We rent equipment to hospitals, and they now ask for a self-driving delivery cabinet that takes medicines and meals to the wards.
Units move from site to site, and nobody treats a rented machine gently.

1. Carry 50 kg on three levels: 20 kg at the bottom and 15 kg on each level above. Each level takes a 400 x 300 mm tote, 160 mm high.
2. Travel at 1.2 m/s and work eight hours on a charge.
3. Stay within 720 mm wide, 850 mm long and 1,450 mm high, and turn round inside a 1.2 m circle.
4. Weigh no more than 125 kg empty.
5. Fully laden, climb 1:12 ramps and cross 10 mm square sills from rest, on floors with friction 0.6.
6. Open and close by itself. Stay locked on the move and without power, with a keyed release. When open, reach no more than 250 mm beyond its front. The closing edge may press with 50 N at most.
7. Stop by itself for a person ahead. With a flat main battery, one person must be able to push it away.
8. Have a touch screen lying between 950 and 1,450 mm above the floor.
9. Stand daily disinfectant wiping. Spilt food must not reach the battery or electronics.
10. Take a 200 N sideways shove from a trolley, 600 mm up, without tipping or damage. Our depots change batteries and outer panels with hand tools.
11. Fit our docks: two rear contacts, 30 mm apart, one above the other, their middle 148 mm above the floor, positive on top, 29.2 V and 15 A.
12. We need 300 a year, at a build cost near 8,000 euros, with 120,000 euros for all tooling. The builder makes sheet-metal cabinets, and its welders join steel and stainless only.

## Design

**What the floor demands**

I take 110 kg empty for the loads. The first estimate is 100 kg, but adding up the pieces comes nearer 110. Laden, that is 160 kg, or 1,570 N. A 1:12 ramp then needs 1,570 × 0.083 + 0.02 × 1,570 = 162 N of push. The sill will prove harder than the ramp.

**Turning on the spot**

Drive wheels near the tail, with castors in front, are simple and grip well. At the permitted 850 mm length, with the axle 100 mm from the tail, the nose would sweep a circle of at least 1.5 m. So the two driven wheels stand at mid-length, 440 mm apart, and steer by their difference in speed. Four castors carry the ends. The half-diagonal over the bumpers is 495 mm, so the robot turns inside 990 mm.

The motors sit in the 170 mm wheels. Beside the battery only 105 mm is left inboard of each tyre, too little for a geared motor and a suspension. Each bought hub gives 7 N m, 20 at peak, and has its own bearings, encoder and brake. The ramp takes 162 × 0.085 / 2 = 6.9 N m a wheel.

**Pressing the wheels down**

Six wheels on a rigid frame would hang the drive wheels in the air at a ramp's foot. With the castors touching 195 mm ahead of the axle and 255 behind, a 1:12 foot asks for 195 / 12 × 255 / 450 = 9 mm of droop. I allow 15 mm each way.

Each wheel's milled aluminium carrier slides on two hardened 12 mm posts. The tyre stands 52 mm outboard of them, and the bushes are only 38 mm apart. In plain bushes with friction 0.2, 2 × 0.2 × 52 / 38 = 55% of the wheel's load would go into rubbing. Ball bushes avoid that. Each bears (417 − 39) × 52 / 38 / 2 = 259 N at rest, against 410 rated. Full torque brings that to about 460 N, briefly over the rating but under the static one of 598.

Four coil springs of 3.2 mm wire, shortened from 102 to 79.7 mm, give 8.27 × 22.3 = 184 N each. With the wheels' and carriers' own weight, 835 N stands on the driven tyres.

**Getting over 10 mm**

The centre of gravity lies about 20 mm ahead of the axle. A 100 mm front castor meets a 10 mm edge 30 mm ahead of its axle, on a slope of 0.75. The front pair carries (275 × 1,570 − 255 × 835) / 487.5 = 449 N and needs 0.75 × 449 + 22 = 359 N of push. Grip gives 0.6 × 835 = 501 N, and the motors 2 × 20 / 0.085 = 471 N. With 75 mm wheels in front the need would be about 440 N, which leaves too little for a worn tyre. The rear pair can be 75 mm.

The larger castors are 121 mm high and the base's wings lie at 100, so they reach through openings to welded bridges. The drive wheels themselves need 417 × 0.040 = 16.7 N m each, within their peak, and friction of 40 / 75 = 0.53 at the sill's edge.

**A bolted frame on a welded base**

The base is 4.76 mm steel, folded into a low well between two raised wings. Steel is what the builder welds, and this part takes the knocks from sills. Above it, a 6.35 mm aluminium deck, four 30 x 30 slotted uprights and an aluminium top plate are bolted together. The deck and top plate weigh about 5 and 6 kg. In steel of the same thickness they would add some 21 kg and break the 125 kg limit. A welded aluminium frame is beyond this builder.

**The pack the dock will charge**

The dock's 29.2 V suits a 25.6 V lithium iron phosphate pack. At 40 Ah it holds 1,024 Wh, or 8.5 hours at an estimated average of 120 W. Lead-acid at 30 Wh/kg would weigh 34 kg instead of 11, again too heavy. The pack lies between the wheels and lifts out through a sealed plate in the bay's floor.

Two nickel-plated copper strips on an acetal block meet the dock. A small reserve pack feeds the brakes through a button, so a dead robot can be pushed.

**A bay to be wiped**

The liner is welded stainless, 438 mm wide, with two lift-out shelves. Closed-end rivet nuts and a foam gasket seal its floor. The least clear height is 177 mm, from the floor plate's screw heads to the lower shelf's lip.

**Doors in a corridor**

One wide door would sweep about 400 mm past the bumper. Two leaves, on pivots behind the corners, sweep 166 mm. Each is a formed ABS skin bonded to an inner panel and an aluminium spine. The adhesive is elastic and 0.6 mm thick, because ABS grows more with heat than aluminium.

A geared motor turns each leaf through equal 16 mm cranks and a 110 mm link. At the 2.8 N m current limit the link carries 2.8 / (0.016 × sin 38.5°) = 281 N, and the leaf's edge presses with 2.8 / 0.29 = 10 N. Seal and lock together take about 1 N m by estimate. Rubber-ringed stops act on the leaf's own rail, which spares the link. A spring drops each lock bolt, and only power or the keyed cable lifts it out of its slot.

**Seventeen shapes and one tooling budget**

The shells, doors and head need seventeen different plastic shapes, flat pieces apart. Injection moulds for all would have to cost under 7,100 euros each. So thirteen are vacuum-formed from ABS, 3 mm thick except for 2 mm inner door panels, and routed. Only the brow, sensor band, pedestal and screen housing are moulded, where steps, seats, bosses or ribs call for it. The pedestal is about 200 mm deep over a 142 mm mouth, too deep to form evenly. Steel ribs between the uprights back the side panels.

**Seeing, stopping and wiring**

A safety lidar looks out of a slot above the skirt. Braking at 1.6 m/s² takes 1.2² / 3.2 = 0.45 m, plus 0.12 m for a 0.1 s reaction, inside a 1.2 m field. Pressure-sensitive bumpers guard both ends. There is no rear lidar, so reversing is held to 0.1 m/s.

The battery's and drive's heavy leads pass through one grommet behind the liner, CAN and Ethernet through another. The wheel cables leave through hollow axles in free loops, and the lidar's leads keep slack to draw it out.

**Building and mending it**

The base gets its castors, wheels, battery and drive electronics first. The deck goes on with its uprights, and, with the wheels hanging, its screws draw it down the last 7 mm against the springs. Liner, top plate, door drives and doors follow, then the front surround, head and covers.

Outer panels come off with hand keys. The two front corners are bonded to one splice and are changed as a pair. Reaching the computers means taking off screen, pedestal, cover and cap.

**Check against the brief**

1. Load and totes: met; 433 mm clear between the seals, 177 mm high. 15 kg puts 147 × 430 / 8 / 103 = 77 MPa in a shelf's lips, and 20 kg about 35 in the floor plate, against a yield of 205.
2. Speed: met, 1.2 m/s at 135 rpm. Eight hours: 8.5 calculated, to be tested; 6% of ageing ends that, so the pack must grow or the draw fall.
3. Size: met, 643 x 752 x 1,288 mm. Turning: met, under 990 mm.
4. Mass: 100 to 110 kg estimated, to be weighed.
5. Ramp: met on paper, but 6.9 of 7 N m rated, on an estimated mass, leaves almost nothing spare; the hubs' heating is to be tested, and stronger ones chosen if they run too hot. Sill: met on paper at friction 0.6, to be tested. Higher sills from rest are not promised.
6. Doors: reach met, 166 mm; edge force 10 N when stalled, its impact to be tested; powered opening and closing, locking and keyed release met.
7. Stopping: about 0.6 m on the level and 1 m down a ramp, to be tested. The field starts 86 mm behind the bumper's front, so the ramp leaves only 0.1 m; the field must be lengthened. Pushing a dead robot: met, about 31 N on the level.
8. Screen: met, 1,073 to 1,288 mm.
9. Disinfectant and spills: to be tested; ABS and PC-ABS that crack under the hospitals' wipes need a resistant grade.
10. Shove: 120 N m against 1,079 × 0.19 = 205 N m about the line from the outer tyre to the front castor, swung inward, so it heels on its springs but does not tip. Panel damage is to be tested. Battery and panels by hand tools: met.
11. Dock: met, 30 mm apart about 148 mm, positive on top; but the strips lie 21 mm inside the bumper's line, and the buyer must say if the docks reach them.
12. Build cost and tooling: not costed; both need quotes before release. Formed shells, four moulds, bought hubs and a bolted frame serve it.

The strong springs have a price. The empty robot's castors keep only 244 N, so it nods under hard braking and begins to heel at a sideways push of 244 × 0.155 = 38 N, one metre up. Both stay open: the tilt must be worked out, and dampers against the nod, or a link between the carriers against the heel, added if it blinds the lidar.

design.py (build123d, millimetres) builds the pieces and their assembly, and ends with product, the parts list, where each made piece names the folder of its shop programs. Its other words: bodies: what moves as one, the first standing still; joins: how the copies of a body hold; joints: a tree, each at 0 in the pose drawn; stops: copies that meet at the end of a range; loops: pins that close a linkage; rolls: how it runs on the floor; springs: their two ends; cables: drawn only; order: each copy with the way it comes from, and how far; show: about six seconds of the product at work; along: threaded on before the wire is fixed; bends: pressed aside as the other moves; carries: the load of its use; yearly: how many are made in a year; spec: the ratings, loads, sizes and flows of such a product; drives: what moves each axis; tools: tool points with their payload. Part 1 of 4:

FILE: design.py
"""Hospital delivery robot: a two-door cabinet on a sprung differential drive. It faces and travels toward -y; left is -x."""
import functools
import math

from build123d import *


# Sheet gauges and threads
GAUGE_18, GAUGE_14, PLATE_3_16, PLATE_1_4, PLATE_3_8, PLATE_1_2 = 1.21, 1.9, 4.76, 6.35, 9.53, 12.7
BEND_R = {GAUGE_18: 1.6, GAUGE_14: 1.6, PLATE_3_16: 6}
CLEAR = {3: 3.4, 4: 4.5, 5: 5.5, 6: 6.6, 8: 9}  # ISO 273 medium
PITCH = {3: 0.5, 4: 0.7, 5: 0.8, 6: 1, 8: 1.25, 22: 1}

# The body's plan: two end arcs, two side arcs, four corners
HALF_WIDTH = 304
HALF_LENGTH = 350
END_R, SIDE_R, CORNER_R = 550, 4000, 50
END_CENTRE = END_R - HALF_LENGTH
WALL, SEAM, DRAFT = 3, 1, 0.6
ROOT_R, SHUT_OFF = WALL / 2, 3  # a moulding's inside corners, and the lean of its hidden edges where the mould's halves meet
SEAM_Y = 140  # the front and rear shells meet the side panels here
SHELL_END = -SEAM_Y - SEAM / 2

# Heights, and the outlines between them as (inset from the plan, height, radius)
SKIRT_FOOT, SKIRT_CREASE, BODY_FOOT, BODY_SEAM, BAND_FOOT, CAP_TOP, BAND_TOP = 47, 112, 200, 867, 935, 1012, 1035
SLOT_FLOOR, SLOT_SLOPE, SLOT_BACK = 135.4, 1.5, -152
SLOT_TOP = 195  # the slot's end wall passes under the screw heads of the deck
TUCK = [(22, 36, 0), (0, 68, 25)]
SKIRT_ROWS = [*TUCK, (0, SKIRT_CREASE - 1, 0), (2, SKIRT_CREASE + 3, 0), (2, 124, 10), (46, 146, 0)]
BODY_ROWS = [*TUCK, (0, BODY_SEAM, 0), (3.2, BAND_FOOT, 250), (19, CAP_TOP, 28), (44, CAP_TOP, 0)]
CAP_LEAN = BODY_ROWS[3][0] / (BAND_FOOT - BODY_SEAM)
STRIPE = [(126, 90), (140, 80), (256, 80), (264, 88), (264, 105)]  # right half of the sunk stripe on the skirt: x, z
STRIPE_DEPTH, STRIPE_RUN = 2, 3
NOTCH_W, NOTCH_L, NOTCH_R, LIDAR_Y = 84, 78, 5, -290
SKIRT_SCREW_X, SKIRT_STAYS = 242, {-254: 30, -178: 32}  # y: length of the standoff under it
LIDAR_LAMP_Z, LIDAR_LAMP_ANGLE, LIDAR_TAPER = (33, 45, 57), -128, 0.1

# Doors
DOOR_R = END_R - 5
DOOR_W, DOOR_FOOT, DOOR_TOP, DOOR_GAP, DOOR_SEAM = 255, 250, 905, 4, 2.5
DOOR_SWEEP_R, DOOR_FOOT_R, DOOR_TOP_R = 1300, 40, 22
BEVEL = 8.5
GRIP_FOOT, GRIP_LIP, GRIP_HALF, GRIP_DEPTH, GRIP_RUN = 889, 899, 86, 6, 6
FINGER_X, FINGER_R = (22, GRIP_HALF + 24), DOOR_R - GRIP_DEPTH - WALL - 12  # room for fingertips behind the grip's lip
PANEL_WALL, PANEL_DEPTH, PANEL_RUN, PANEL_FLANGE = 2, 14, 14, 12  # inner panel
PANEL_X, PANEL_Z = (8, 205), (294, 862)
SONAR_X, SONAR_Z, SONAR_D, SONAR_FACE, SONAR_L = (204, 230), 217, 15, 18, 13
REAR_SONAR_X = 150

# Head: the flared foot as (height, inset at the sides, inset at the front, corner radius); block and top cover as outlines on a plan of their own
WING_ROWS = [(930, 8, 1, 42), (946, 11, 12, 40), (962, 16, 25, 38), (978, 24, 36, 34), (994, 37, 44, 30), (1010, 58, 54, 24)]
BLOCK_PLAN, BLOCK_ROWS = (46, 22, 28), [(-4, 926, 0), (1, BAND_TOP, 18), (22, BAND_TOP, 0)]
FOOT_BLEND = 8  # between the block and its flared foot
COVER_PLAN = (46, 52, 40)
HEAD_BACK = -215
BLOCK_TILT = Location((0, HEAD_BACK, BAND_TOP), (DRAFT, 0, 0)) * Pos(0, -HEAD_BACK, -BAND_TOP)
LEDGE, SHOULDER_X = (16, 9, 40), 240  # the brow's ledge under the band
CAMERA_Z, WINDOW_W, WINDOW_H, WINDOW_Y, WINDOW_T = 995, 240, 44, -308, 2
RECESS_ROWS = [(0, 2, 2), (30, 110, 18)]  # the window's flared recess as (ahead of its floor, wider, higher)
LENS_X, LENS_D, LENS_RING = 100, 26, 32
MODULE_X, MODULE_Z, MODULE_R = 191, 995, 525
SCANNER_SIZE, READER_SIZE = (54, 44), (60, 44)
SEAT_ROOT_R = 0.8  # the inside corners of their seats, which are about one wall deep
LAMP_D, LAMP_L, SCANNER_LAMP = 4, 2, (12, 13)
BOSS_X, BOSS_Z, BOSS_D, INSERT_D, INSERT_L = 80, 957, 9, 5, 6

# Screen
SCREEN_W, SCREEN_H, SCREEN_CORNER, SCREEN_LEAN = 420, 250, 28, 34
SCREEN_DEPTH, SCREEN_WALL, SCREEN_EDGE_R, GLASS_T = 22, 2.5, 12, 2
DISPLAY_W, DISPLAY_H = 300, 180
RIB_INSET, RIB_T, TAPE_W, TAPE_T, TAPE_SQUEEZED = 14, 1.3, 6, 1.5, 1  # the rib under the glass, and foam tape
SCREEN_AT = Location((0, -135, 1184), (90 - SCREEN_LEAN, 0, 0))
PEDESTAL_ROWS = [(BAND_TOP, 404, -184, -42), (1250, 360, -166, -72)]  # height, width, front, back
SCREEN_BACK = SCREEN_AT * Pos(0, 0, -SCREEN_DEPTH)
VESA, SCREEN_CABLE_HOLE, DRIVER_HOLE = 75, 24, 10  # VESA MIS-D 75
PEG_D, PEG_L = 5.2, 7  # the screen hangs on two pegs while its screws go in
PLINTH_W, PLINTH_H, PLINTH_DRAFT = 330, 8, 20  # locates the pedestal and keeps spills out of the neck's window

# Base
BASE_T, PAN_FOOT, PAN_HALF, WING_Z, WING_INSET = PLATE_3_16, 28.5, 140, 100, 22
PAN_TOP, WING_TOP = PAN_FOOT + BASE_T, WING_Z + BASE_T
DECK_Z, DECK_T, DECK_INSET = BODY_FOOT + 1, PLATE_1_4, 5
DECK_TOP = DECK_Z + DECK_T
SIDE_STAY, SIDE_STAY_Z = 30, 88
BASE_HALF = HALF_WIDTH - WALL - SIDE_STAY - 2 * BASE_T
WHEEL_NOTCH_X, WHEEL_NOTCH_Y = 189, 90  # a wheel slides out sideways once its tie plate is off
CHEEK = [(WHEEL_NOTCH_Y, 24), (146, 24), (225, 88), (225, 110), (WHEEL_NOTCH_Y, 110)]  # y, z
TIE_HOLES, TIE_Z, TIE_EDGE = (208, 56), 72, 9
CASTOR_X, FRONT_CASTOR_X, CASTOR_Y = 170, 140, 225  # the larger front pair stands closer, to swivel inside the skirt
BRIDGE_W, BRIDGE_L, CASTOR_OPENING = 126, 90, 104  # each front castor reaches through the wing to a bridge above it
BRIDGE_TAB_L, BRIDGE_TAB_H, BRIDGE_PLAY = 50, 4, 0.4
STANDOFF_D, STANDOFF_X, STANDOFF_Y, STANDOFF_TAP = 20, 236, 112, 22
BATTERY_W, BATTERY_L, BATTERY_H = 180, 250, 150
HANDLE_L, HANDLE_W, HANDLE_H, HANDLE_T = 124, 20, 38, 10
BATTERY_SOCKETS, BATTERY_SOCKET_Z = {"power": -60, "charge": 0, "CAN": 50}, 132
STRAP_W, STRAP_Y, STRAP_SCREW_X, PAD_T, PAD_SQUEEZED = 25, 80, 108, 6, 4
WELL_W, WELL_L, WELL_Y, LID_LAP, LID_NUT_X, LID_NUT_PITCH = 250, 290, 10, 22, 138, 130  # the battery lifts out through the bay's floor
BUMPER_D, BUMPER_Z, BUMPER_OUT, BUMPER_CORNER = 24, 34, 26, 34
BUMPER_STAY, BUMPER_STAYS = 60, [(side * x, y) for side in (-1, 1) for x, y in ((85, -305), (250, -198))]
BUMPER_PLATE_Z, BUMPER_PLATE_OUT, BUMPER_PLATE_BACK, CASTOR_ROOM, FRONT_CASTOR_ROOM = WING_Z - BUMPER_STAY - PLATE_1_4, 12, -184, 72, 84
CLIFF_X, CLIFF_R = 60, 512
LIDAR_BASE, LIDAR_D, LIDAR_H, LIDAR_LIFT, LIDAR_HOLES, LIDAR_SINK, LIDAR_FEET, LIDAR_SOCKET_X = (76, 70, 20), 66, 80, 14, (64, 58), 6, (116, 36), 12

# Wheels and suspension
WHEEL_D, WHEEL_W, TRACK = 170, 50, 440
AXLE_Z, AXLE_D, AXLE_FLATS, AXLE_BORE = WHEEL_D / 2, 16, 14, 8
ROTOR_D, ROTOR_BORE, STATOR_D, HUB_BEARING = 138, 126, 118, (17, 35, 10)
BACK_IRON_T, MAGNET_Z = 4, (-3, 19)
POST_D, POST_X, POST_Y, TRAVEL = 12, 168, 48, 15
POST_SEAT, SPIGOT_D, SPIGOT_L, POST_CHAMFER, POST_TAP = 10, 9.98, 4, 0.3, 15  # the posts' ends stand in reamed holes of pan and deck
CARRIER_L, CARRIER_W, CARRIER_H, SADDLE_L, SADDLE_H = 138, 36, 56, 54, 33
CAP_HOLES, CAP_L, CAP_T, CAP_TAP, BUSH_TAP = (28, 18), 46, PLATE_1_2, 15, 10
POST_BUSH, POST_FLANGE, POST_FLANGE_HOLES, POST_FLANGE_SINK = (POST_D, 21, 30), (42, 27, 6), 32, 4.1  # ball bush LMH12; each bears 260 N of its rated 410
BUSH_FLANGE, STOP_T, STOP_D, STOP_BORE = 1, 5, 20, 13
CARRIER_Z = PAN_TOP + STOP_T + TRAVEL + POST_FLANGE[2]
SPRING_Z = CARRIER_Z + CARRIER_H + POST_FLANGE[2]
SPRING_D, SPRING_WIRE, SPRING_COILS, SPRING_FREE, SPRING_L = 27.5, 3.2, 9, 102, DECK_Z - SPRING_Z  # the drive wheels carry over half of the laden robot
SLEEVE_L = SPRING_L - STOP_T - TRAVEL

# Cabinet frame and liner
UPRIGHT, UPRIGHT_L, UPRIGHT_Y, UPRIGHT_CORE, UPRIGHT_TAP, SLOT_W, SLOT_LIP = 30, 700, (-185, 170), 6.8, 20, 8.2, 2.2
TOP_Z, TOP_T, TOP_INSET = DECK_TOP + UPRIGHT_L, PLATE_1_4, 16
TOP_TOP = TOP_Z + TOP_T
LINER_T, BAY_HALF, BAY_BACK, BAY_FLOOR, BAY_ROOF = GAUGE_18, 219, 200, 282, 876
SHIM_T, SHIM_W, SHIM_TOP = GAUGE_18, 24, 895  # the welded liner goes in with a shim's clearance a side
UPRIGHT_X = BAY_HALF + LINER_T + SHIM_T + UPRIGHT / 2
GASKET_W, LIP_T, LIP_RUN, LIP_PRESS = 6, 0.6, 4, 0.2  # the lips are drawn as they sit; free, they reach a quarter further
LINER_R = DOOR_R - WALL - GASKET_W
LINER_SCREW_Z = (320, 580, 840)
SHELF_Z, SHELF_W, SHELF_Y, SHELF_LIP = (480, 680), 430, (-280, 196), 16
REST_L, REST_LEG = 464, 18
BEARER_L, BEARER_X, BEARER_Y, BEARER_FOOT, BEARER_HOLES = 380, WELL_W / 2 + 2, -245, 30, 340
RISER_X, RISER_Y, RISER_W, RISER_FOOT, RISER_HOLES = -125, 236, 100, 28, 60
GROMMET_D, GROMMET_BORE, GROMMET_X, GROMMET_Y = 35, 28, (-150, -100), 259
LOCAL_GROMMET_X, LEAD_HOLE, LEAD_BORE = 102, 12, 8
BRACKET_T, BRACKET_W, BRACKET_REACH, BRACKET_HOLE, BRACKET_RISE, HANGER_Z, BROW_SCREW_Z = PLATE_3_16, 20, 44, 34, 18, 846, 888
SIDE_RIB_Z, SIDE_RIB_L, SIDE_RIB_LEG, SIDE_RIB_HOLE = (410, 595), 400, 24, 14
LAP_W, LAP_Z = 30, (238, 832)  # the strips behind the side panels' seams
SPLICE_W, SPLICE_T, SPLICE_BACK, SPLICE_SLOTS, SPLICE_SLOT_L = 200, PLATE_3_8, -300, 140, 12
PILLAR_D, PILLAR_SPOTS = 14, [(side * 185, y) for side in (-1, 1) for y in (-100, 215)]
BUTTON_PILLAR_AT = (0, 256)  # takes a blow on the stop button
CAP_WINDOW_W, CAP_WINDOW_BACK = 330, 266
HATCH_W, HATCH_H, HATCH_Z, HATCH_SINK, HATCH_RUN, HATCH_LAND, HATCH_PLAY = 320, 230, 360, 4, 10, 24, 0.5
HATCH_SCREWS = [(side * (HATCH_W - HATCH_LAND) / 2, HATCH_Z + dz) for side in (-1, 1) for dz in (-80, 80)]
RIVET_HOLE, CLINCH_HOLE, LID_HOLE = 6, 5.4, 5  # for M4 rivet nuts and clinch nuts, and for the screws of hatch and floor plate
VENT_L, VENT_W, VENT_Z, VENT_PITCH, VENT_COUNT = 70, 9, 790, 20, 15
NECK_T, NECK_W, NECK_Y, NECK_FOOT, NECK_HOLES, NECK_GROMMET = PLATE_3_16, 110, -163, 57, (80, 24), (20, 15)

# Door pivots and drives. The pivots lie behind the corners; goosenecks reach round the doorway's edge to the leaves.
SPINE, SPINE_X, SPINE_FOOT, SPINE_TOP, SPINE_HOLES, SPINE_TAP = 18, 237, 320, 888.5, 8, 10
DOOR_BOND = 0.6  # elastic polyurethane adhesive lets the ABS skin grow and shrink on the aluminium spine and rail
SPINE_R = DOOR_R - WALL - SPINE / 2 - DOOR_BOND
PIVOT_X, PIVOT_Y, PIN_D, PIN_PLAY, DOOR_SWING = 276, -252, 10, 0.04, 100
PIVOT_BUSH, PIVOT_POST_D, PIVOT_BOSS = (PIN_D, 12, 7, 18), 20, 22
PIVOT_SHOULDERS = {"Lower pivot screw": 12, "Upper pivot screw": 20}  # ISO 7379
ARM_W, ARM_T, ARM_ANGLE, ELBOW_D = 14, PLATE_3_8, 90, 19
RAIL_TOP = SPINE_TOP + ARM_T
PIVOT_POST_L = SPINE_FOOT - ARM_T - BUSH_FLANGE - DECK_TOP
DOWEL_D, DOWEL_L, DOWEL_SEAT, BUFFER_D, BUFFER_BORE = 8, 18, 7.97, 16, 10.1  # open and shut, the leaf stops on its own rail, not through the link
SHUT_R, SHUT_ANGLE = 140, 198
CRANK_R, CRANK_W, CRANK_T, CRANK_ANGLE = 16, 16, PLATE_3_8, 130
LINK_L, LINK_W, LINK_T, LINK_ANGLE, LINK_BOSS = 110, 10, PLATE_3_16, 91.5, 15
LINK_PIN, LINK_SHOULDER, LINK_THREAD, LINK_WASHER = 8, 5, 6, (12, 6.4, 1.6)  # each pin's shoulder seats on a steel washer; 280 N at the current limit
SHOULDERS = {"Link screw": LINK_SHOULDER, "Splice screw": 10}
MOTOR_X, MOTOR_Y = PIVOT_X + LINK_L * math.cos(math.radians(LINK_ANGLE)), PIVOT_Y + LINK_L * math.sin(math.radians(LINK_ANGLE))
MOTOR_Z = 750  # so far below the crank that the link puts under 60 N on the motor's shaft
MOTOR_D, GEARBOX_L, MOTOR_L, MOTOR_PILOT, MOTOR_PCD, MOTOR_TAP = 36, 39.5, 57, 22, 28, 7
MOTOR_HOLES = [(MOTOR_PCD / 2 * math.cos(a), MOTOR_PCD / 2 * math.sin(a)) for a in map(math.radians, range(45, 360, 90))]
MOUNT_X, MOUNT_Y, MOUNT_Z = UPRIGHT_X + UPRIGHT / 2 - MOTOR_X, MOTOR_Y - UPRIGHT_Y[0], (16, 44)  # the bracket's screws, from the motor's face
SHAFT_D, SHAFT_L, SHAFT_FLAT, CROSS_PIN = 8, 20, 3, 3
COUPLING_D, COUPLING_L, COUPLING_Z, COUPLING_HOLE = 16, 28, MOTOR_Z + 7, 7
CRANK_BUSH, CRANK_SHAFT_Z, CRANK_SHAFT_L = (SHAFT_D, 10, 7.5, 15), MOTOR_Z + SHAFT_L + 1, 145
CROSS_PIN_Z = (COUPLING_Z + COUPLING_L - COUPLING_HOLE, SPINE_TOP + CRANK_T / 2)
SENSOR_R, SENSOR_H, SENSOR_LEAD = 32, 8, 16  # each sensor stands beyond its end, and sees the crank's edge 3 degrees before it
LOCK_X, LOCK_Y, LOCK_SIZE, LOCK_HOLES, LOCK_LEAD_Z = 40, -308, (28, 24, 42), 36, TOP_TOP + 22
BOLT_W, BOLT_T, BOLT_BEVEL, BOLT_BITE, BOLT_STROKE, BOLT_PLAY = 16, 8, 6, 5, 7, 1.5
BOLT_HEAD, BOLT_SEAT = (18, 12, 14), 4
RAIL_BACK = LOCK_Y + 20  # the rail holds the bolt up over the last 5 degrees, so a bolt that is down there is in its slot
RAMP_W, RAMP_L, RAMP_CORNER, RAMP_ANGLE = 32, 30, 6, 12  # a ramp behind the slot lifts the bolt as the leaf shuts
RAMP_CREST = Location((LOCK_X, RAIL_BACK, ARM_T / 2), (-RAMP_ANGLE, 0, 0))

# Electrical units: (length, width, height), and where they stand
TRAY_STAY, TRAY_T, TRAY_W, TRAY_Y = 12, PLATE_3_16, 476, (148, 292)
TRAY_TOP = WING_TOP + TRAY_STAY + TRAY_T
TRAY_STAYS = [(side * x, y) for side in (-1, 1) for x, y in ((226, 160), (72, 282))]
FLANGE_T, SOCKET_Z, SOCKET_PITCH = 2, 10, 24
TRAY_UNITS = {"Servo drive": ((150, 97, 31), (-140, 222)), "Converter 12 V": ((84, 74, 32), (108, 215)), "Converter 5 V": ((64, 44, 20), (192, 215))}
TOP_UNITS = {"Navigation computer": ((200, 130, 50), (100, 70)), "Screen computer": ((136, 85, 24), (-115, 5)), "Router": ((106, 64, 24), (-115, 160)),
             "Reserve pack": ((130, 60, 32), (105, 262))}
BOARD_L, BOARD_W, BOARD_T, BOARD_HOLES, BOARD_STAY = 100, 80, 1.6, (90, 70), 8
BOARD_CORNER, BOARD_HOLE = 3, 3.2
BASE_BOARD_AT, DOOR_BOARD_AT = (0, 215), (0, -85)
BASE_PLUGS = {"supply": (-30, 33), "relay": (-15, 33), "sonars": (0, 33), "trunk": (15, 33), "fan": (29, 33), "floor": (-43, 10), "drive": (-20, -33), "battery": (25, -33)}
DOOR_PLUGS = {"supply": (-30, 33), "stop": (-12, 33), "trunk": (15, 33),
              **{f"{hand} {name}": (side * x, y) for side, hand in ((-1, "left"), (1, "right")) for name, x, y in (("lock", 14, -33), ("motor", 43, -20), ("open", 43, -6), ("shut", 43, 8))}}
RAIL_AT, RAIL_L, RAIL_W, RAIL_H, RAIL_HOLES = (1, 265), 158, 35, 7.5, 144  # EN 60715 TH35
RAIL_UNITS = {"Charge fuse holder": (18, -65), "Fuse holder": (18, -47), "Fused terminals": (32, -22), "Contactor": (36, 12), "Safety relay": (45, 52.5)}  # width, x
MODULE_L, MODULE_H, MODULE_SHOULDER = 86, 68, 50
FAN_AT, FAN_SIZE, FAN_T, FAN_BORE, FAN_HOLES = (155, 262), 60, 25, 57, 50
CHARGE_W, CHARGE_H, CHARGE_T, CHARGE_Z, CHARGE_HOLES = 150, 60, 15, 148, 134
STRIP_L, STRIP_W, STRIP_PITCH, STRIP_HOLES, STRIP_SINK = 116, 16, 30, 84, 9
STUD_WINDOW, STRIP_NUT_H, LUG_T, LUG_L, LUG_BARREL = (112, 46), 3.2, 0.8, 20, 6  # studs and lugs stand 4 clear of the bracket
CHARGE_FEET = [(side * 45, 311) for side in (-1, 1)]
BUTTON_D, BUTTON_HOLE, BUTTON_DEPTH, BUTTON_Y = 22, 22.5, 32, 232  # IEC 60947-5-1
BUTTON_X = {"Debug port": -120, "Power button": -62, "Stop button": 0, "Brake button": 62, "Release lock": 120}
ISOLATOR_X, ISOLATOR_Z = 150, 172
SPEAKER_Y, SPEAKER_D, ANTENNA_X = 120, 57, 130
DEPTH_CAMERA, CAMERA_HOLES, CAMERA_TILT = (165, 38, 30), 90, 15  # it sees the floor from 1 m ahead
CAMERA_AT = Location((0, -281, CAMERA_Z + 7), (CAMERA_TILT, 0, 0))
CAMERA_WEB_Y, CAMERA_FEET = -293, [(side * 60, -248) for side in (-1, 1)]

UP = (Align.CENTER, Align.CENTER, Align.MIN)
DOWN = (Align.CENTER, Align.CENTER, Align.MAX)
FLIP = Rot(180, 0, 0)
ABOUT_FACE = Rot(0, 0, 180)
OUTWARD = Plane.YZ.location  # turns z onto a place's x axis, with y up
FORWARD = Plane.XZ.location  # turns z to the front, with y up
SIDES = (-1, 1)

# Swivel castor
CASTOR_D = 75  # wheel diameter
CASTOR_W = 25  # tread width
CASTOR_H = 100  # total height, floor to plate top
CASTOR_PL = 77  # plate length
CASTOR_PW = 67  # plate width
CASTOR_PT = 2.5  # plate thickness
CASTOR_HX = 61.5  # bolt holes apart, along the plate's length
CASTOR_HY = 51.5  # bolt holes apart, along its width
CASTOR_HOLE = 8.2  # bolt hole
CASTOR_OFF = 30  # axle behind the swivel axis
CASTOR_HUB = 32  # hub length, between the fork's legs
CASTOR_AXLE = 8  # axle bolt
CASTOR_T = 2.5  # fork sheet thickness
CASTOR_RACE = 50  # diameter of the swivel bearing
CASTOR_RH = 9  # height of the swivel bearing
FRONT_CASTOR_D, FRONT_CASTOR_H = 100, 121  # the front pair meets sills first: larger wheels, with the same plate and trail


# ---- Outlines and places

def plan_arcs(side=0, end=None, corner=None):
    """The plan, drawn in by side and end, as (centre, radius, from, to degrees), anticlockwise from the front."""
    end, corner = side if end is None else end, corner or CORNER_R - side
    front, flank = Vector(0, END_CENTRE), Vector(HALF_WIDTH - SIDE_R, 0)
    a, b, span = END_R - end - corner, SIDE_R - side - corner, flank - front
    nose = front + span.normalized().rotate(Axis.Z, math.degrees(math.acos((a * a + span.length ** 2 - b * b) / (2 * a * span.length)))) * a
    p, q = math.degrees(math.asin(nose.X / a)), math.degrees(math.asin(-nose.Y / b))
    half = [(front, END_R - end, -90 - p, p - 90), (nose, corner, p - 90, -q), (flank, SIDE_R - side, -q, q), (Vector(nose.X, -nose.Y), corner, q, 90 - p)]
    return half + [(-centre, r, start + 180, stop + 180) for centre, r, start, stop in half]


def arcs(z, rows):
    return Wire([Edge.make_circle(r, Plane((c.X, c.Y, z)), start, stop) for c, r, start, stop in rows])


def plan(z=0, side=0, end=None, corner=None):
    return Face(arcs(z, plan_arcs(side, end, corner)))


def on_front(x, z=0, r=END_R):
    """A place on the front arc: its x axis points outward."""
    return Location((0, END_CENTRE, z), (0, 0, math.degrees(math.asin(x / r)) - 90)) * Pos(r, 0, 0)


def on_sides(*ys):
    """Places on both sides at each y: their x axes point outward."""
    def right(y):
        return Location((HALF_WIDTH - SIDE_R, 0, 0), (0, 0, math.degrees(math.asin(y / SIDE_R)))) * Pos(SIDE_R, 0, 0)

    return [place for y in ys for place in (ABOUT_FACE * right(-y), right(y))]


def on_rear(x):
    return [ABOUT_FACE * on_front(side * x) for side in SIDES]


def grid(dx, dy, centre=(0, 0)):
    """The corners of a rectangle; the ends of a line if one size is 0."""
    return sorted({(centre[0] + i * dx / 2, centre[1] + j * dy / 2) for i in SIDES for j in SIDES})


def at(spots, z=0, turn=Location()):
    """Spots (x, y) or places, lifted to z."""
    return [Pos(0, 0, z) * (spot if isinstance(spot, Location) else Pos(*spot)) * turn for spot in spots]


def handed(side, x, y, z, angle=0):
    """A place on the right, or its mirror image on the left."""
    return Location((side * x, y, z), (0, 0, angle if side > 0 else 180 - angle))


def unit_holes(size, centre=(0, 0)):
    return grid(size[0] - 10, size[1] - 20 if size[1] > 90 else 0, centre)


def contour(rows, shift=0):
    """Lines and arcs through (u, v, radius), moved to their right by shift."""
    points = [Vector(u, v) for u, v, _ in rows]
    ways = [(b - a).normalized() for a, b in zip(points, points[1:])]
    edges, last = [], None
    for point, (*_, radius), a, b in zip(points, rows, [ways[0], *ways], [*ways, ways[-1]]):
        turn = math.atan2(a.cross(b).Z, a.dot(b))
        point += Vector((a + b).Y, -(a + b).X).normalized() * (shift / math.cos(turn / 2))
        reach = (radius + shift * math.copysign(1, turn)) * math.tan(abs(turn) / 2) if radius else 0
        if last is not None:
            edges.append(Edge.make_line(last, point - a * reach))
        last = point + b * reach
        if radius:
            edges.append(Edge.make_tangent_arc(point - a * reach, a, last))
    return edges


def folded(t, *points):
    """The section of a sheet whose middle runs through the points."""
    rows = [(*p, BEND_R[t] + t / 2 if 0 < k < len(points) - 1 else 0) for k, p in enumerate(points)]
    a, b = contour(rows, t / 2), contour(rows, -t / 2)
    return Face(Wire([*a, *b, Edge.make_line(a[0] @ 0, b[0] @ 0), Edge.make_line(a[-1] @ 1, b[-1] @ 1)]))


def hull(rows, wall=0, on=(0, 0, CORNER_R)):
    """The solid whose outline (inset, height, radius) runs all round a plan; with wall, the room inside it."""
    edges, faces = contour(rows, wall), []
    for centre, r, start, stop in plan_arcs(*on):
        out = Vector(1, 0).rotate(Axis.Z, start)
        section = Plane(centre + out * r, -out, Vector(0, 0, 1).cross(out))
        faces += [Face.revolve(section * edge, stop - start, Axis(centre, (0, 0, 1))) for edge in edges]
    return Solid(Shell(faces + [plan(p.Y, on[0] + p.X, on[1] + p.X, on[2] - p.X) for p in (edges[0] @ 0, edges[-1] @ 1)]))


def zone(x=(-400, 400), y=(-400, 400), z=(0, 1400)):
    return Solid.make_box(x[1] - x[0], y[1] - y[0], z[1] - z[0], Plane((x[0], y[0], z[0])))


def below(place):
    """All that lies under a place's x-y plane."""
    return place * zone((-500, 500), (-900, 900), (-500, 0))


def drum(r):
    """All that lies behind the front arc of that radius."""
    return Solid.make_cylinder(r, 1100, Plane((0, END_CENTRE, 0)))


def through_front(outline):
    """An outline in x and z, drawn out through the front."""
    return Compound([Solid.extrude(Plane.XZ.offset(200) * face, (0, -200, 0)) for face in outline.faces()])


def dish(outline, floor, depth, run, wall=0, past=2):
    """A bevelled sinking in the front: outline(0) lies on the arc of radius floor, and grows by run over depth."""
    def wrapped(step):
        grow, r = run * step / depth + wall * math.tan(math.atan2(depth, run) / 2), floor - wall + step
        rows = [[edge @ (k / 8) for k in range(9)] for edge in outline(grow).wire().order_edges()]
        return [[on_front(p.X * r / floor, p.Y, r).position for p in row] for row in rows]

    outer, inner = wrapped(depth + past), wrapped(-past)
    ends = [[[Vector(p.X, y, p.Z) for p in row] for row in rows] for rows, y in ((outer, -400), (inner, -200))]
    return Solid.make_loft([Wire([Edge.make_spline(row, parameters=list(range(9))) for row in rows]) for rows in (ends[0], outer, inner, ends[1])], ruled=True)


def bore(places, d, depth=None):
    """Holes in the piece being built, down each place's z axis; without depth, through the sheet or wall there."""
    with Locations(*places):
        Cylinder(d / 2, depth or 16, align=DOWN if depth else Align.CENTER, mode=Mode.SUBTRACT)


def lead_in(places, d, size=0.5):
    """A chamfer or countersink at the mouth of each hole."""
    with Locations(*places):
        Cone(d / 2, d / 2 + size, size, align=DOWN, mode=Mode.SUBTRACT)


def door_outline(grow=0):
    """Both leaves together."""
    with BuildSketch() as outline:
        with Locations((0, (DOOR_TOP + grow) / 2)):
            Rectangle(2 * (DOOR_W + grow), DOOR_TOP + grow)
        with Locations((0, DOOR_FOOT + DOOR_SWEEP_R)):
            Circle(DOOR_SWEEP_R + grow, mode=Mode.INTERSECT)
        fillet(outline.vertices().group_by(Axis.Y)[0], DOOR_FOOT_R + grow)
        fillet(outline.vertices().group_by(Axis.Y)[-1], DOOR_TOP_R + grow)
    return outline.sketch


def doorway(grow=0):
    return door_outline(DOOR_GAP + grow)


def leaf_outline():
    """The right leaf: its top edge drops over the grip."""
    corner = GRIP_HALF + GRIP_LIP - GRIP_FOOT + 12
    with BuildSketch() as outline:
        add(door_outline())
        Polygon((-corner, GRIP_LIP), (corner, GRIP_LIP), (corner + 20, GRIP_LIP + 20), (-corner, GRIP_LIP + 20), align=None, mode=Mode.SUBTRACT)
        split(bisect_by=Plane.YZ.offset(DOOR_SEAM / 2))
        fillet(outline.vertices().filter_by_position(Axis.X, corner - 1, corner + 20), 8)
    return outline.sketch


def grip_outline(grow=0):
    half, high = GRIP_HALF + grow * math.tan(math.radians(22.5)), 50
    with BuildSketch() as outline:
        Polygon((-half, GRIP_FOOT - grow), (half, GRIP_FOOT - grow), (half + high + 2 * grow, GRIP_FOOT + high + grow), (-half - high - 2 * grow, GRIP_FOOT + high + grow), align=None)
        fillet(outline.vertices().group_by(Axis.Y)[0], 6 + grow)
    return outline.sketch


def panel_outline(grow=0):
    """The raised field of the right door's inner panel."""
    margin = PANEL_FLANGE + PANEL_RUN - grow
    with BuildSketch() as outline:
        with Locations((sum(PANEL_X) / 2, sum(PANEL_Z) / 2)):
            RectangleRounded(PANEL_X[1] - PANEL_X[0] - 2 * margin, PANEL_Z[1] - PANEL_Z[0] - 2 * margin, 12 + grow)
    return outline.sketch


def stripe_outline(grow=0):
    corners = STRIPE + [(-x, z) for x, z in reversed(STRIPE)]
    return Face(Wire(contour([(x, z, 0) for x, z in corners + corners[:3]], grow)[1:-1]))


def hatch_outline(grow=0):
    with BuildSketch() as outline:
        with Locations((0, HATCH_Z)):
            RectangleRounded(HATCH_W + 2 * grow, HATCH_H + 2 * grow, 34 + grow)
    return outline.sketch


def vent_outline():
    with BuildSketch() as outline:
        with Locations((0, VENT_Z)), GridLocations(VENT_PITCH, 0, VENT_COUNT, 1):
            SlotOverall(VENT_L, VENT_W, rotation=90)
    return outline.sketch


def charge_outline():
    with BuildSketch() as outline:
        with Locations((0, CHARGE_Z)):
            RectangleRounded(CHARGE_W + 2, CHARGE_H + 2, 9)
    return outline.sketch


def notch_outline():
    with BuildSketch() as outline:
        with Locations((0, LIDAR_Y)):
            RectangleRounded(NOTCH_W, NOTCH_L, NOTCH_R)
    return outline.sketch


def well_outline(grow=0):
    with BuildSketch() as outline:
        with Locations((0, WELL_Y)):
            RectangleRounded(WELL_W + 2 * grow, WELL_L + 2 * grow, 10 + grow)
    return outline.sketch


def screen_outline(inset):
    with BuildSketch() as outline:
        RectangleRounded(SCREEN_W - 2 * inset, SCREEN_H - 2 * inset, SCREEN_CORNER - inset)
    return outline.sketch


def cap_window():
    with BuildSketch() as outline:
        RectangleRounded(CAP_WINDOW_W, 2 * CAP_WINDOW_BACK, 20)
    return outline.sketch


def neck_window():
    with BuildSketch() as outline:
        with Locations((0, NECK_Y + 43)):
            RectangleRounded(NECK_W + 14, 102, 6)
    return outline.sketch


def bolt_slot(side, play):
    with BuildSketch() as outline:
        with Locations((side * LOCK_X, LOCK_Y)):
            RectangleRounded(BOLT_W + 2 * BOLT_PLAY, BOLT_T + 2 * play, BOLT_PLAY)
    return outline.sketch


def bay_outline(grow=0):
    with BuildSketch() as outline:
        with Locations((0, (BAY_FLOOR + BAY_ROOF) / 2)):
            Rectangle(2 * (BAY_HALF + grow), BAY_ROOF - BAY_FLOOR + 2 * grow)
    return outline.sketch


def bumper_line(z, out):
    """Runs that far outside the front, and curls round both corners back to the skirt."""
    front, (nose, r, start, _) = plan_arcs(-out, corner=BUMPER_CORNER - BUMPER_OUT + out)[:2]
    return arcs(z, [(Vector(-nose.X, nose.Y), r, 90, 180 - start), front, (nose, r, start, 90)])


def bumper_seat(z=0):
    return Face(bumper_line(z, BUMPER_PLATE_OUT).close())


FRONT_CASTOR_SPOTS, REAR_CASTOR_SPOTS = grid(2 * FRONT_CASTOR_X, 0, (0, -CASTOR_Y)), grid(2 * CASTOR_X, 0, (0, CASTOR_Y))
FRONT_CASTOR_BOLTS, REAR_CASTOR_BOLTS = ([hole for spot in spots for hole in grid(CASTOR_HY, CASTOR_HX, spot)] for spots in (FRONT_CASTOR_SPOTS, REAR_CASTOR_SPOTS))
CASTOR_SPOTS, CASTOR_BOLTS = FRONT_CASTOR_SPOTS + REAR_CASTOR_SPOTS, FRONT_CASTOR_BOLTS + REAR_CASTOR_BOLTS
POST_SPOTS = grid(2 * POST_X, 2 * POST_Y)
STANDOFF_SPOTS = grid(2 * STANDOFF_X, 2 * STANDOFF_Y)
STRAP_SCREWS = grid(2 * STRAP_SCREW_X, 2 * STRAP_Y)
BUMPER_SPOTS = BUMPER_STAYS + [(x, -y) for x, y in BUMPER_STAYS]  # a second bumper guards the rear
BUMPER_LEADS = grid(0, 2 * CASTOR_Y)
CLIFF_PLACES = [on_front(side * CLIFF_X, 0, CLIFF_R) for side in SIDES]
BUSH_SEATS = at(grid(2 * POST_Y, 0), CARRIER_H) + at(grid(2 * POST_Y, 0), 0, FLIP)
BUSH_SCREWS = [seat * Pos(*hole) for seat in BUSH_SEATS for hole in grid(POST_FLANGE_HOLES, 0)]
SPLICE_SCREWS = grid(SPLICE_SLOTS, 0, (0, SPLICE_BACK - SPLICE_SLOT_L))
UPRIGHT_SPOTS = [(side * UPRIGHT_X, y) for side in SIDES for y in UPRIGHT_Y]
PIVOT_SPOTS = grid(2 * PIVOT_X, 0, (0, PIVOT_Y))
GROMMET_SPOTS = [(x, GROMMET_Y) for x in GROMMET_X]
DECK_GROMMET_SPOTS = GROMMET_SPOTS + [(LOCAL_GROMMET_X, GROMMET_Y)]
LEAD_SPOTS = grid(250, 36, (0, -157))
LID_NUTS = [(side * LID_NUT_X, WELL_Y + k * LID_NUT_PITCH) for side in SIDES for k in (-1, 0, 1)]
COVER_SCREWS = PILLAR_SPOTS + [BUTTON_PILLAR_AT]
RISER_SCREWS = grid(RISER_HOLES, 0, (RISER_X, RISER_Y - RISER_FOOT + 10))
BEARERS = [Pos(0, BEARER_Y)] + [Location((side * BEARER_X, WELL_Y), -90 * side) for side in SIDES]
BEARER_SCREWS = [place * Pos(*hole) for place in BEARERS for hole in grid(BEARER_HOLES, 0, (0, BEARER_FOOT - 10))]
NECK_SCREWS = grid(*NECK_HOLES, (0, NECK_Y - NECK_FOOT + 21))
CAMERA_SCREWS = [CAMERA_AT * place for place in at(grid(CAMERA_HOLES, 0, (0, 8)), -DEPTH_CAMERA[2] / 2 - GAUGE_14, FLIP)]
SCANNER_LAMPS = at(grid(2 * SCANNER_LAMP[0], 0, (0, SCANNER_LAMP[1])), WALL - 1)
LIDAR_LAMPS = [Rot(0, 0, LIDAR_LAMP_ANGLE) * Pos(LIDAR_D / 2 - LIDAR_TAPER * (z - LIDAR_LAMP_Z[0]), 0, z) * OUTWARD for z in LIDAR_LAMP_Z]
LOCK_SPOTS = grid(2 * LOCK_X, 0, (0, LOCK_Y))
LOCK_LEADS = at(grid(2 * LOCK_X, 0, (0, CAMERA_WEB_Y)), LOCK_LEAD_Z, FORWARD * FLIP)
LOCK_SCREWS = [hole for spot in LOCK_SPOTS for hole in grid(LOCK_HOLES, 0, spot)]
MOTOR_PLACES = [handed(side, MOTOR_X, MOTOR_Y, 0) for side in SIDES]
SENSOR_PLACES = [handed(side, MOTOR_X, MOTOR_Y, 0, CRANK_ANGLE + swing) * Pos(SENSOR_R, 0) for side in SIDES for swing in (-SENSOR_LEAD, DOOR_SWING + SENSOR_LEAD)]
SPINES = [on_front(side * SPINE_X, 0, SPINE_R) for side in SIDES]
BOW = SPINES[1].position - (PIVOT_X, PIVOT_Y)
ELBOWS = [handed(side, PIVOT_X, PIVOT_Y, 0, ARM_ANGLE) * Pos(BOW.length, 0) for side in SIDES]
DOOR_STOPS = [(BOW.length, ARM_ANGLE, DOOR_SWING, 1), (SHUT_R, SHUT_ANGLE, 0, -1)]  # each dowel's radius and angle, the swing that it ends, and the way it moves there
DOWEL_PLACES = [handed(side, PIVOT_X, PIVOT_Y, 0, angle) * Pos(r, 0) for side in SIDES for r, angle, *_ in DOOR_STOPS]
BUFFER_PLACES = [handed(side, PIVOT_X, PIVOT_Y, 0, angle + swing + 2 * way * math.degrees(math.asin((DOWEL_D + BUFFER_D) / 4 / r))) * Pos(r, 0)
                 for side in SIDES for r, angle, swing, way in DOOR_STOPS]
LINK_PINS = [handed(side, PIVOT_X, PIVOT_Y, 0, CRANK_ANGLE) * Pos(CRANK_R, 0) for side in SIDES]
SKIRT_SCREWS = [Pos(side * SKIRT_SCREW_X, y, WING_TOP + length + WALL + 0.3) for y, length in SKIRT_STAYS.items() for side in SIDES]

# Where the shells are held
FRONT_MOUNTS = on_sides(-215, -180)
SIDE_MOUNTS = on_sides(-100, 100)
REAR_MOUNTS = on_sides(210) + on_rear(215)
SKIRT_FEET, SKIRT_HEADS = on_rear(115), on_sides(180)
SIDE_SCREWS = at(SIDE_MOUNTS, DECK_TOP + BRACKET_RISE, OUTWARD) + at(SIDE_MOUNTS, HANGER_Z, OUTWARD)
SIDE_STAY_SCREWS = at(on_sides(0), SIDE_STAY_Z, Pos(0.1, 0) * OUTWARD)
CORNER_SCREWS = at(FRONT_MOUNTS[:2], DECK_TOP + BRACKET_RISE, OUTWARD) + at(FRONT_MOUNTS, HANGER_Z, OUTWARD)
ON_RIM = Location((-CAP_LEAN * (BROW_SCREW_Z - BODY_SEAM), 0, 0), (0, -math.degrees(math.atan(CAP_LEAN)), 0)) * OUTWARD
BROW_SCREWS = at(FRONT_MOUNTS, BROW_SCREW_Z, ON_RIM)
REAR_SCREWS = at(REAR_MOUNTS, DECK_TOP + BRACKET_RISE, OUTWARD) + at(REAR_MOUNTS, HANGER_Z, OUTWARD)
REAR_SKIRT_SCREWS = at(SKIRT_FEET, WING_TOP + BRACKET_RISE, OUTWARD) + at(SKIRT_HEADS, DECK_Z - BRACKET_RISE, OUTWARD)


# ---- The skin. Each form is an outer body; with wall, the room inside it.

@functools.cache
def body_form(wall=0):
    return hull(BODY_ROWS, wall)


@functools.cache
def front_form(wall=0):
    """The body with the bevel round its doorway."""
    return body_form(wall) - dish(doorway, DOOR_R, END_R - DOOR_R, BEVEL, wall)


@functools.cache
def rear_form(wall=0):
    """The body with the hatch's rebate; the rear pieces are drawn facing the front."""
    floor = END_R - HATCH_SINK
    return body_form(wall) - (dish(hatch_outline, floor, HATCH_SINK, HATCH_RUN, wall) - drum(floor - wall))


@functools.cache
def skirt_form(wall=0):
    floor = END_R - STRIPE_DEPTH
    with BuildPart() as back:  # the slot's end wall
        with BuildSketch(Plane.XY.offset(SKIRT_CREASE - 8)) as section:
            add(plan(0, wall + 0.5))
            split(bisect_by=Plane.XZ.offset(-SLOT_BACK - wall), keep=Keep.BOTTOM)
            fillet(section.vertices().group_by(Axis.Y)[0], 9 - wall)
        extrude(amount=BODY_FOOT)
        split(bisect_by=Plane.XZ)
    slot_floor = Location((0, -HALF_LENGTH, SLOT_FLOOR - wall), (SLOT_SLOPE, 0, 0))
    with BuildPart() as skirt:
        add(hull(SKIRT_ROWS, wall) & zone(y=(-400, -110)))
        add(below(slot_floor), mode=Mode.INTERSECT)
        fillet(skirt.faces().sort_by(Axis(slot_floor))[-1].edges().filter_by(GeomType.LINE, reverse=True), 20 - wall)
        add(back.part & zone(y=(-400, -110)))
        add(dish(stripe_outline, floor, STRIPE_DEPTH, STRIPE_RUN, wall, 0.5) - drum(floor - wall), mode=Mode.SUBTRACT)
    return skirt.part


@functools.cache
def door_form(wall=0):
    floor = DOOR_R - GRIP_DEPTH
    return drum(DOOR_R - wall) - (dish(grip_outline, floor, GRIP_DEPTH, GRIP_RUN, wall) - drum(floor - wall))


@functools.cache
def panel_form(wall=0):
    floor = DOOR_R - WALL - PANEL_DEPTH
    return drum(DOOR_R - WALL - wall) - (dish(panel_outline, floor, PANEL_DEPTH, PANEL_RUN, wall) - drum(floor - wall))


def cover_form(wall=0):
    (*_, front, back), inset = PEDESTAL_ROWS[0], wall * math.tan(math.radians(45 - PLINTH_DRAFT / 2))
    with BuildPart() as cover:
        add(hull(BLOCK_ROWS, wall, COVER_PLAN))
        with BuildSketch(Plane.XY.offset(BAND_TOP - wall)):
            with Locations((0, (front + back) / 2)):
                RectangleRounded(PLINTH_W - 2 * inset, back - front - 2 * (WALL + SEAM + inset), 14 - inset)
        extrude(amount=PLINTH_H, taper=PLINTH_DRAFT)
        fillet(cover.edges().group_by(Axis.Z)[-1], 1.5 * WALL - wall)
    return cover.part


def under_band(lift=0):
    """All under the seam between brow and band, which rises to the rear for draft."""
    return below(Location((0, -HALF_LENGTH, BAND_FOOT + lift), (DRAFT, 0, 0)))


def under_brow():
    return below(Location((0, SHELL_END, BODY_SEAM + SEAM / 2), (-DRAFT, 0, 0)))


def brow_form(wall=0):
    """The front of the body, with a step for the band and draft on the shoulders."""
    with BuildPart() as step:
        add(zone(y=(-400, HEAD_BACK + SEAM / 2 + wall), z=(900, 1100)) - under_band(-wall))
        fillet(step.edges().sort_by_distance((0, HEAD_BACK, BAND_FOOT))[0], ROOT_R + wall)
    with BuildPart() as brow:
        add(front_form(wall) & below(Location((0, SHELL_END, CAP_TOP - wall - 0.3), (1, 0, 0))) & zone(y=(-400, SHELL_END + 5)))
        add(step.part, mode=Mode.SUBTRACT)
        if wall == WALL:
            fillet(brow.edges(Select.NEW), ROOT_R)
    return brow.part


def inside_ledge():
    return Solid.extrude(plan(BAND_FOOT - 8, *LEDGE), (0, 0, 30)) & below(Location((0, -HALF_LENGTH, BAND_FOOT), (SHUT_OFF, 0, 0)))


def between_shoulders():
    with BuildPart() as gap:
        with BuildSketch(Plane.XY.offset(BAND_FOOT - 10)):
            with Locations((0, (HEAD_BACK - SEAM_Y) / 2)):
                Trapezoid(2 * SHOULDER_X, -HEAD_BACK - SEAM_Y + 10, 90 - SHUT_OFF)
        extrude(amount=120)
    return gap.part

def tapered_window(x, z, width, height, radius, back):
    """An opening that widens toward the front from y = back."""
    with BuildPart() as window:
        with BuildSketch(Plane.XZ.offset(-back)):
            with Locations((x, z)):
                RectangleRounded(width, height, radius)
        extrude(amount=50, taper=-1)
    return window.part


def module_place(side):
    return on_front(side * MODULE_X, MODULE_Z, MODULE_R) * OUTWARD


def module_seat(side, size, wall=0):
    with BuildPart() as seat:
        add(tapered_window(side * MODULE_X, MODULE_Z, size[0] + 1.6 * wall, size[1] + 2 * wall, 3 + wall, -268))
        add(below(module_place(side) * Pos(0, 0, -wall)), mode=Mode.SUBTRACT)
        if not wall:
            fillet(seat.faces().filter_by(Plane(module_place(side)))[0].edges(), SEAT_ROOT_R)
    return seat.part


def window_recess(wall=0):
    with BuildPart() as recess:
        for ahead, wider, higher in RECESS_ROWS:
            with BuildSketch(Plane.XZ.offset(ahead - WINDOW_Y - wall)):
                with Locations((0, CAMERA_Z)):
                    RectangleRounded(WINDOW_W + wider + wall, WINDOW_H + higher + 1.5 * wall, (WINDOW_H + wall) / 2)
        loft(ruled=True)
        fillet(recess.faces().sort_by(Axis.Y)[-1].edges(), ROOT_R + wall)
    return recess.part


@functools.cache
def band_form(wall=0):
    slant = 1.25 * wall
    front = zone(y=(-400, HEAD_BACK + 10))
    with BuildPart() as band:
        loft([plan(z, side + slant, end + slant, corner - slant) for z, side, end, corner in WING_ROWS])
        add(front, mode=Mode.INTERSECT)
        add(BLOCK_TILT * hull(BLOCK_ROWS, wall, BLOCK_PLAN) & front)
        fillet(band.edges(Select.NEW).filter_by_position(Axis.Y, -400, HEAD_BACK + 9).filter_by_position(Axis.Z, BAND_FOOT, BAND_TOP), FOOT_BLEND + wall)
        add(window_recess(wall), mode=Mode.SUBTRACT)
        fillet(band.edges(Select.NEW), ROOT_R + WALL - wall)
        for side, size in ((1, SCANNER_SIZE), (-1, READER_SIZE)):
            add(module_seat(side, size, wall), mode=Mode.SUBTRACT)
            if wall == WALL:
                fillet(band.edges(Select.NEW), SEAT_ROOT_R)
    return band.part


def pedestal_form(wall=0):
    with BuildPart() as pedestal:
        for z, width, front, back in PEDESTAL_ROWS:
            with BuildSketch(Plane.XY.offset(z)):
                with Locations((0, (front + back) / 2)):
                    RectangleRounded(width - 2 * wall, back - front - 2 * wall, 24 - wall)
        loft()
        add(below(SCREEN_BACK * Pos(0, 0, -wall)), mode=Mode.INTERSECT)
        fillet(pedestal.faces().sort_by(Axis(SCREEN_BACK))[-1].edges(), 1.5 * WALL - wall)
    return pedestal.part


def housing_form(wall=0):
    with BuildPart() as housing:
        extrude(screen_outline(wall), SCREEN_DEPTH - wall, taper=2)
        fillet(housing.edges().group_by(Axis.Z)[-1], SCREEN_EDGE_R - wall)
    return housing.part


# ---- Shells

def mirrored(make):
    with BuildPart() as piece:
        add(make())
        mirror(about=Plane.YZ, mode=Mode.REPLACE)
    return piece.part


def make_front_skirt():
    """Its four screws and the lidar's four are undone in the slot with a short key; then both slide out forward, over the bumper."""
    with BuildPart() as skirt:
        add(skirt_form() & zone(y=(-400, SHELL_END), z=(SKIRT_FOOT, SLOT_TOP)))
        add(skirt_form(WALL), mode=Mode.SUBTRACT)
        extrude(Plane.XY.offset(SKIRT_CREASE) * notch_outline(), 40, mode=Mode.SUBTRACT)
        bore(SKIRT_SCREWS, CLEAR[4])
    return skirt.part


def make_rear_skirt():
    with BuildPart() as skirt:
        add(body_form() & zone(y=(-400, SHELL_END), z=(SKIRT_FOOT, BODY_FOOT - SEAM)))
        add(body_form(WALL), mode=Mode.SUBTRACT)
        add(through_front(charge_outline()), mode=Mode.SUBTRACT)
        bore([ABOUT_FACE * place for place in REAR_SKIRT_SCREWS], CLEAR[4])
        bore([on_front(ISOLATOR_X, ISOLATOR_Z) * OUTWARD], BUTTON_HOLE)
    return skirt.part


@functools.cache
def make_right_corner():
    with BuildPart() as corner:
        add(front_form() & zone((SEAM / 2, 400), (-400, SHELL_END), (BODY_FOOT, BODY_SEAM - SEAM / 2)))
        add(front_form(WALL), mode=Mode.SUBTRACT)
        add(through_front(doorway()), mode=Mode.SUBTRACT)
        bore([on_front(x, SONAR_Z) * OUTWARD for x in SONAR_X], SONAR_D)
        bore(CORNER_SCREWS, CLEAR[4])
    return corner.part


def make_left_corner():
    return mirrored(make_right_corner)


def make_side_panel():
    with BuildPart() as panel:
        add(body_form() & zone((200, 400), (SHELL_END + SEAM, -SHELL_END - SEAM), (SKIRT_FOOT, BODY_SEAM - SEAM / 2)))
        add(body_form(WALL), mode=Mode.SUBTRACT)
        bore(SIDE_SCREWS + SIDE_STAY_SCREWS, CLEAR[4])
    return panel.part


def make_lap_strip():
    with BuildPart() as strip:
        Box(WALL, LAP_W, LAP_Z[1] - LAP_Z[0], align=UP)
    return strip.part


def make_corner_splice():
    """Joins the corners under the doors; its slots slide under two shoulder screws on the deck."""
    with BuildPart() as splice:
        with BuildSketch():
            add(plan(0, WALL + 0.1))
            split(bisect_by=Plane.XZ.offset(-SPLICE_BACK))
            Rectangle(SPLICE_W, 2 * HALF_LENGTH, mode=Mode.INTERSECT)
            with Locations(*grid(SPLICE_SLOTS, 0, (0, SPLICE_BACK))):
                SlotCenterToCenter(2 * SPLICE_SLOT_L, LINK_PIN + 0.6, rotation=90, mode=Mode.SUBTRACT)
        extrude(amount=SPLICE_T)
        chamfer(splice.edges().filter_by(Axis.Z).group_by(Axis.Y)[-1], 2)
    return splice.part


def make_rear_shell():
    with BuildPart() as shell:
        add(rear_form() & zone(y=(-400, SHELL_END), z=(BODY_FOOT, BODY_SEAM - SEAM / 2)))
        add(rear_form(WALL), mode=Mode.SUBTRACT)
        add(through_front(hatch_outline(-HATCH_LAND)), mode=Mode.SUBTRACT)
        add(through_front(vent_outline()), mode=Mode.SUBTRACT)
        bore([ABOUT_FACE * place for place in REAR_SCREWS], CLEAR[4])
        bore([on_front(x, z) * OUTWARD for x, z in HATCH_SCREWS], RIVET_HOLE)
        bore([on_front(k * REAR_SONAR_X, SONAR_Z) * OUTWARD for k in (-1, 0, 1)], SONAR_D)
    return shell.part


def make_service_hatch():
    with BuildPart() as hatch:
        add(drum(END_R) & through_front(hatch_outline(-HATCH_PLAY)))
        add(drum(END_R - WALL), mode=Mode.SUBTRACT)
        bore([on_front(x, z) * OUTWARD for x, z in HATCH_SCREWS], LID_HOLE)
    return hatch.part


def make_brow(drilled=True):
    """The lintel over the doors, with a ledge for the band and the front ends of the shoulders."""
    with BuildPart() as brow:
        add(brow_form() & zone(y=(-400, SHELL_END), z=(BODY_SEAM - 20, 1100)))
        add(under_brow(), mode=Mode.SUBTRACT)
        add(brow_form(WALL), mode=Mode.SUBTRACT)
        add(through_front(doorway()), mode=Mode.SUBTRACT)
        add(inside_ledge(), mode=Mode.SUBTRACT)
        add(between_shoulders(), mode=Mode.SUBTRACT)
        if drilled:
            bore(BROW_SCREWS, CLEAR[4])
    return brow.part


def make_cap():
    with BuildPart() as cap:
        add(body_form() & zone(y=(SHELL_END + SEAM, 400), z=(BODY_SEAM + SEAM / 2, 1100)))
        add(body_form(WALL), mode=Mode.SUBTRACT)
        extrude(Plane.XY.offset(CAP_TOP) * cap_window(), 10, both=True, mode=Mode.SUBTRACT)
        bore(at(PILLAR_SPOTS, CAP_TOP), CLEAR[4])
    return cap.part


def speaker_holes():
    return [(r * math.cos(k * math.tau / n), SPEAKER_Y + r * math.sin(k * math.tau / n)) for r, n in ((0, 1), (10, 6), (20, 12)) for k in range(n)]


def make_top_cover():
    with BuildPart() as cover:
        add(cover_form() & zone(y=(HEAD_BACK + SEAM / 2, 400), z=(CAP_TOP + SEAM / 2, 1100)))
        add(cover_form(WALL), mode=Mode.SUBTRACT)
        extrude(Plane.XY.offset(BAND_TOP) * neck_window(), 10, both=True, mode=Mode.SUBTRACT)
        bore(at(COVER_SCREWS + speaker_holes(), BAND_TOP), CLEAR[4])
        bore([(x, BUTTON_Y, BAND_TOP) for x in BUTTON_X.values()], BUTTON_HOLE)
    return cover.part


def make_sensor_band():
    with BuildPart() as bosses:
        with BuildSketch(Plane.XZ.offset(-CAMERA_WEB_Y)):
            with Locations(*grid(2 * BOSS_X, 0, (0, BOSS_Z))):
                Circle(BOSS_D / 2)
        extrude(amount=50, taper=-DRAFT)
    with BuildPart() as band:
        add(band_form() & zone(y=(-400, HEAD_BACK - SEAM / 2)))
        add(under_band(SEAM / 2), mode=Mode.SUBTRACT)
        add(band_form(WALL) - bosses.part, mode=Mode.SUBTRACT)
        mouths = at(grid(2 * BOSS_X, 0, (0, CAMERA_WEB_Y)), BOSS_Z, FORWARD * FLIP)
        bore(mouths, INSERT_D, INSERT_L)
        with Locations(*[mouth * Pos(0, 0, -INSERT_L) for mouth in mouths]):
            Cone(INSERT_D / 2 - 0.3, INSERT_D / 2, 22, align=DOWN, mode=Mode.SUBTRACT)
        add(tapered_window(0, CAMERA_Z, DEPTH_CAMERA[0] - 8, DEPTH_CAMERA[2], 6, WINDOW_Y + 2 * WALL), mode=Mode.SUBTRACT)
        bore(at(grid(2 * LENS_X, 0, (0, WINDOW_Y)), CAMERA_Z, FORWARD), LENS_D + 1, WALL)
        for side, (width, height) in ((1, SCANNER_SIZE), (-1, READER_SIZE)):
            add(tapered_window(side * MODULE_X, MODULE_Z, width - 12, height - 9, 2, -268), mode=Mode.SUBTRACT)
    return band.part


def make_camera_window():
    with BuildPart() as window:
        with BuildSketch():
            SlotOverall(WINDOW_W, WINDOW_H)
        extrude(amount=WINDOW_T)
        bore(grid(2 * LENS_X, 0), LENS_D + 0.4)
    return window.part


def make_pedestal():
    with BuildPart() as pedestal:
        add(pedestal_form())
        add(pedestal_form(WALL), mode=Mode.SUBTRACT)
        bore([SCREEN_BACK], SCREEN_CABLE_HOLE)
        bore([SCREEN_BACK * Pos(*spot) for spot in grid(VESA, VESA)], CLEAR[4])
        bore([SCREEN_BACK * Pos(*spot) for spot in grid(VESA, 0)], CLEAR[5])
        bore([SCREEN_BACK * Pos(*spot, -20) for spot in grid(VESA, VESA)], DRIVER_HOLE, 110)
    return pedestal.part


def make_screen_housing():
    crest, height = Plane.XY.offset(GLASS_T + TAPE_SQUEEZED), SCREEN_DEPTH - SCREEN_WALL - GLASS_T
    with BuildPart() as rib:
        extrude(crest * screen_outline(RIB_INSET - RIB_T / 2), height, taper=-DRAFT)
        extrude(crest * screen_outline(RIB_INSET + RIB_T / 2), height, taper=DRAFT, mode=Mode.SUBTRACT)
    with BuildPart() as housing:
        add(housing_form())
        add(housing_form(SCREEN_WALL), mode=Mode.SUBTRACT)
        add(rib.part)
        with Locations(*at(grid(VESA, 0), SCREEN_DEPTH)):
            Cone(PEG_D / 2, PEG_D / 2 - 0.15, PEG_L, align=UP)
        chamfer(housing.edges().group_by(Axis.Z)[-1], 0.8)
        bore([(0, 0, SCREEN_DEPTH)], SCREEN_CABLE_HOLE)
        bore(at(grid(VESA, VESA), SCREEN_DEPTH), CLEAR[4])
    return housing.part


# ---- Doors

@functools.cache
def make_right_door():
    with BuildPart() as door:
        add(door_form() & through_front(leaf_outline()))
        add(door_form(WALL), mode=Mode.SUBTRACT)
    return door.part


def make_left_door():
    return mirrored(make_right_door)


@functools.cache
def make_right_inner_panel():
    with BuildPart() as panel:
        add(panel_form() & through_front(panel_outline(PANEL_FLANGE + PANEL_RUN)))
        add(panel_form(PANEL_WALL), mode=Mode.SUBTRACT)
    return panel.part


def make_left_inner_panel():
    return mirrored(make_right_inner_panel)


def make_door_spine():
    length = SPINE_TOP - SPINE_FOOT
    with BuildPart() as spine:
        Box(SPINE, SPINE, length, align=UP)
        bore(at(grid(SPINE_HOLES, 0), length) + at(grid(SPINE_HOLES, 0), 0, FLIP), 4, SPINE_TAP)
    return spine.part


def gooseneck():
    """A spoke from the right pivot, and a bow round it to the spine."""
    pivot = Vector(PIVOT_X, PIVOT_Y)
    with BuildSketch() as outline:
        SlotArc(Edge.make_circle(BOW.length, Plane(pivot), ARM_ANGLE, math.degrees(math.atan2(BOW.Y, BOW.X)) % 360), ARM_W)
        with Locations(Location(pivot, ARM_ANGLE)):
            Rectangle(BOW.length, ARM_W, align=(Align.MIN, Align.CENTER))
            Circle(PIVOT_BOSS / 2)
        fillet(outline.vertices().sort_by_distance(ELBOWS[1].position - (ARM_W / 2, ARM_W / 2))[0], 8)
        with Locations(SPINES[1]):
            RectangleRounded(SPINE, SPINE - 3, 2)
    return outline.sketch


def make_door_arm():
    with BuildPart() as arm:
        extrude(gooseneck(), ARM_T / 2, both=True)
        bore([(PIVOT_X, PIVOT_Y)], PIVOT_BUSH[1])
        bore([SPINES[1] * place for place in at(grid(SPINE_HOLES, 0))], CLEAR[4])
    return arm.part
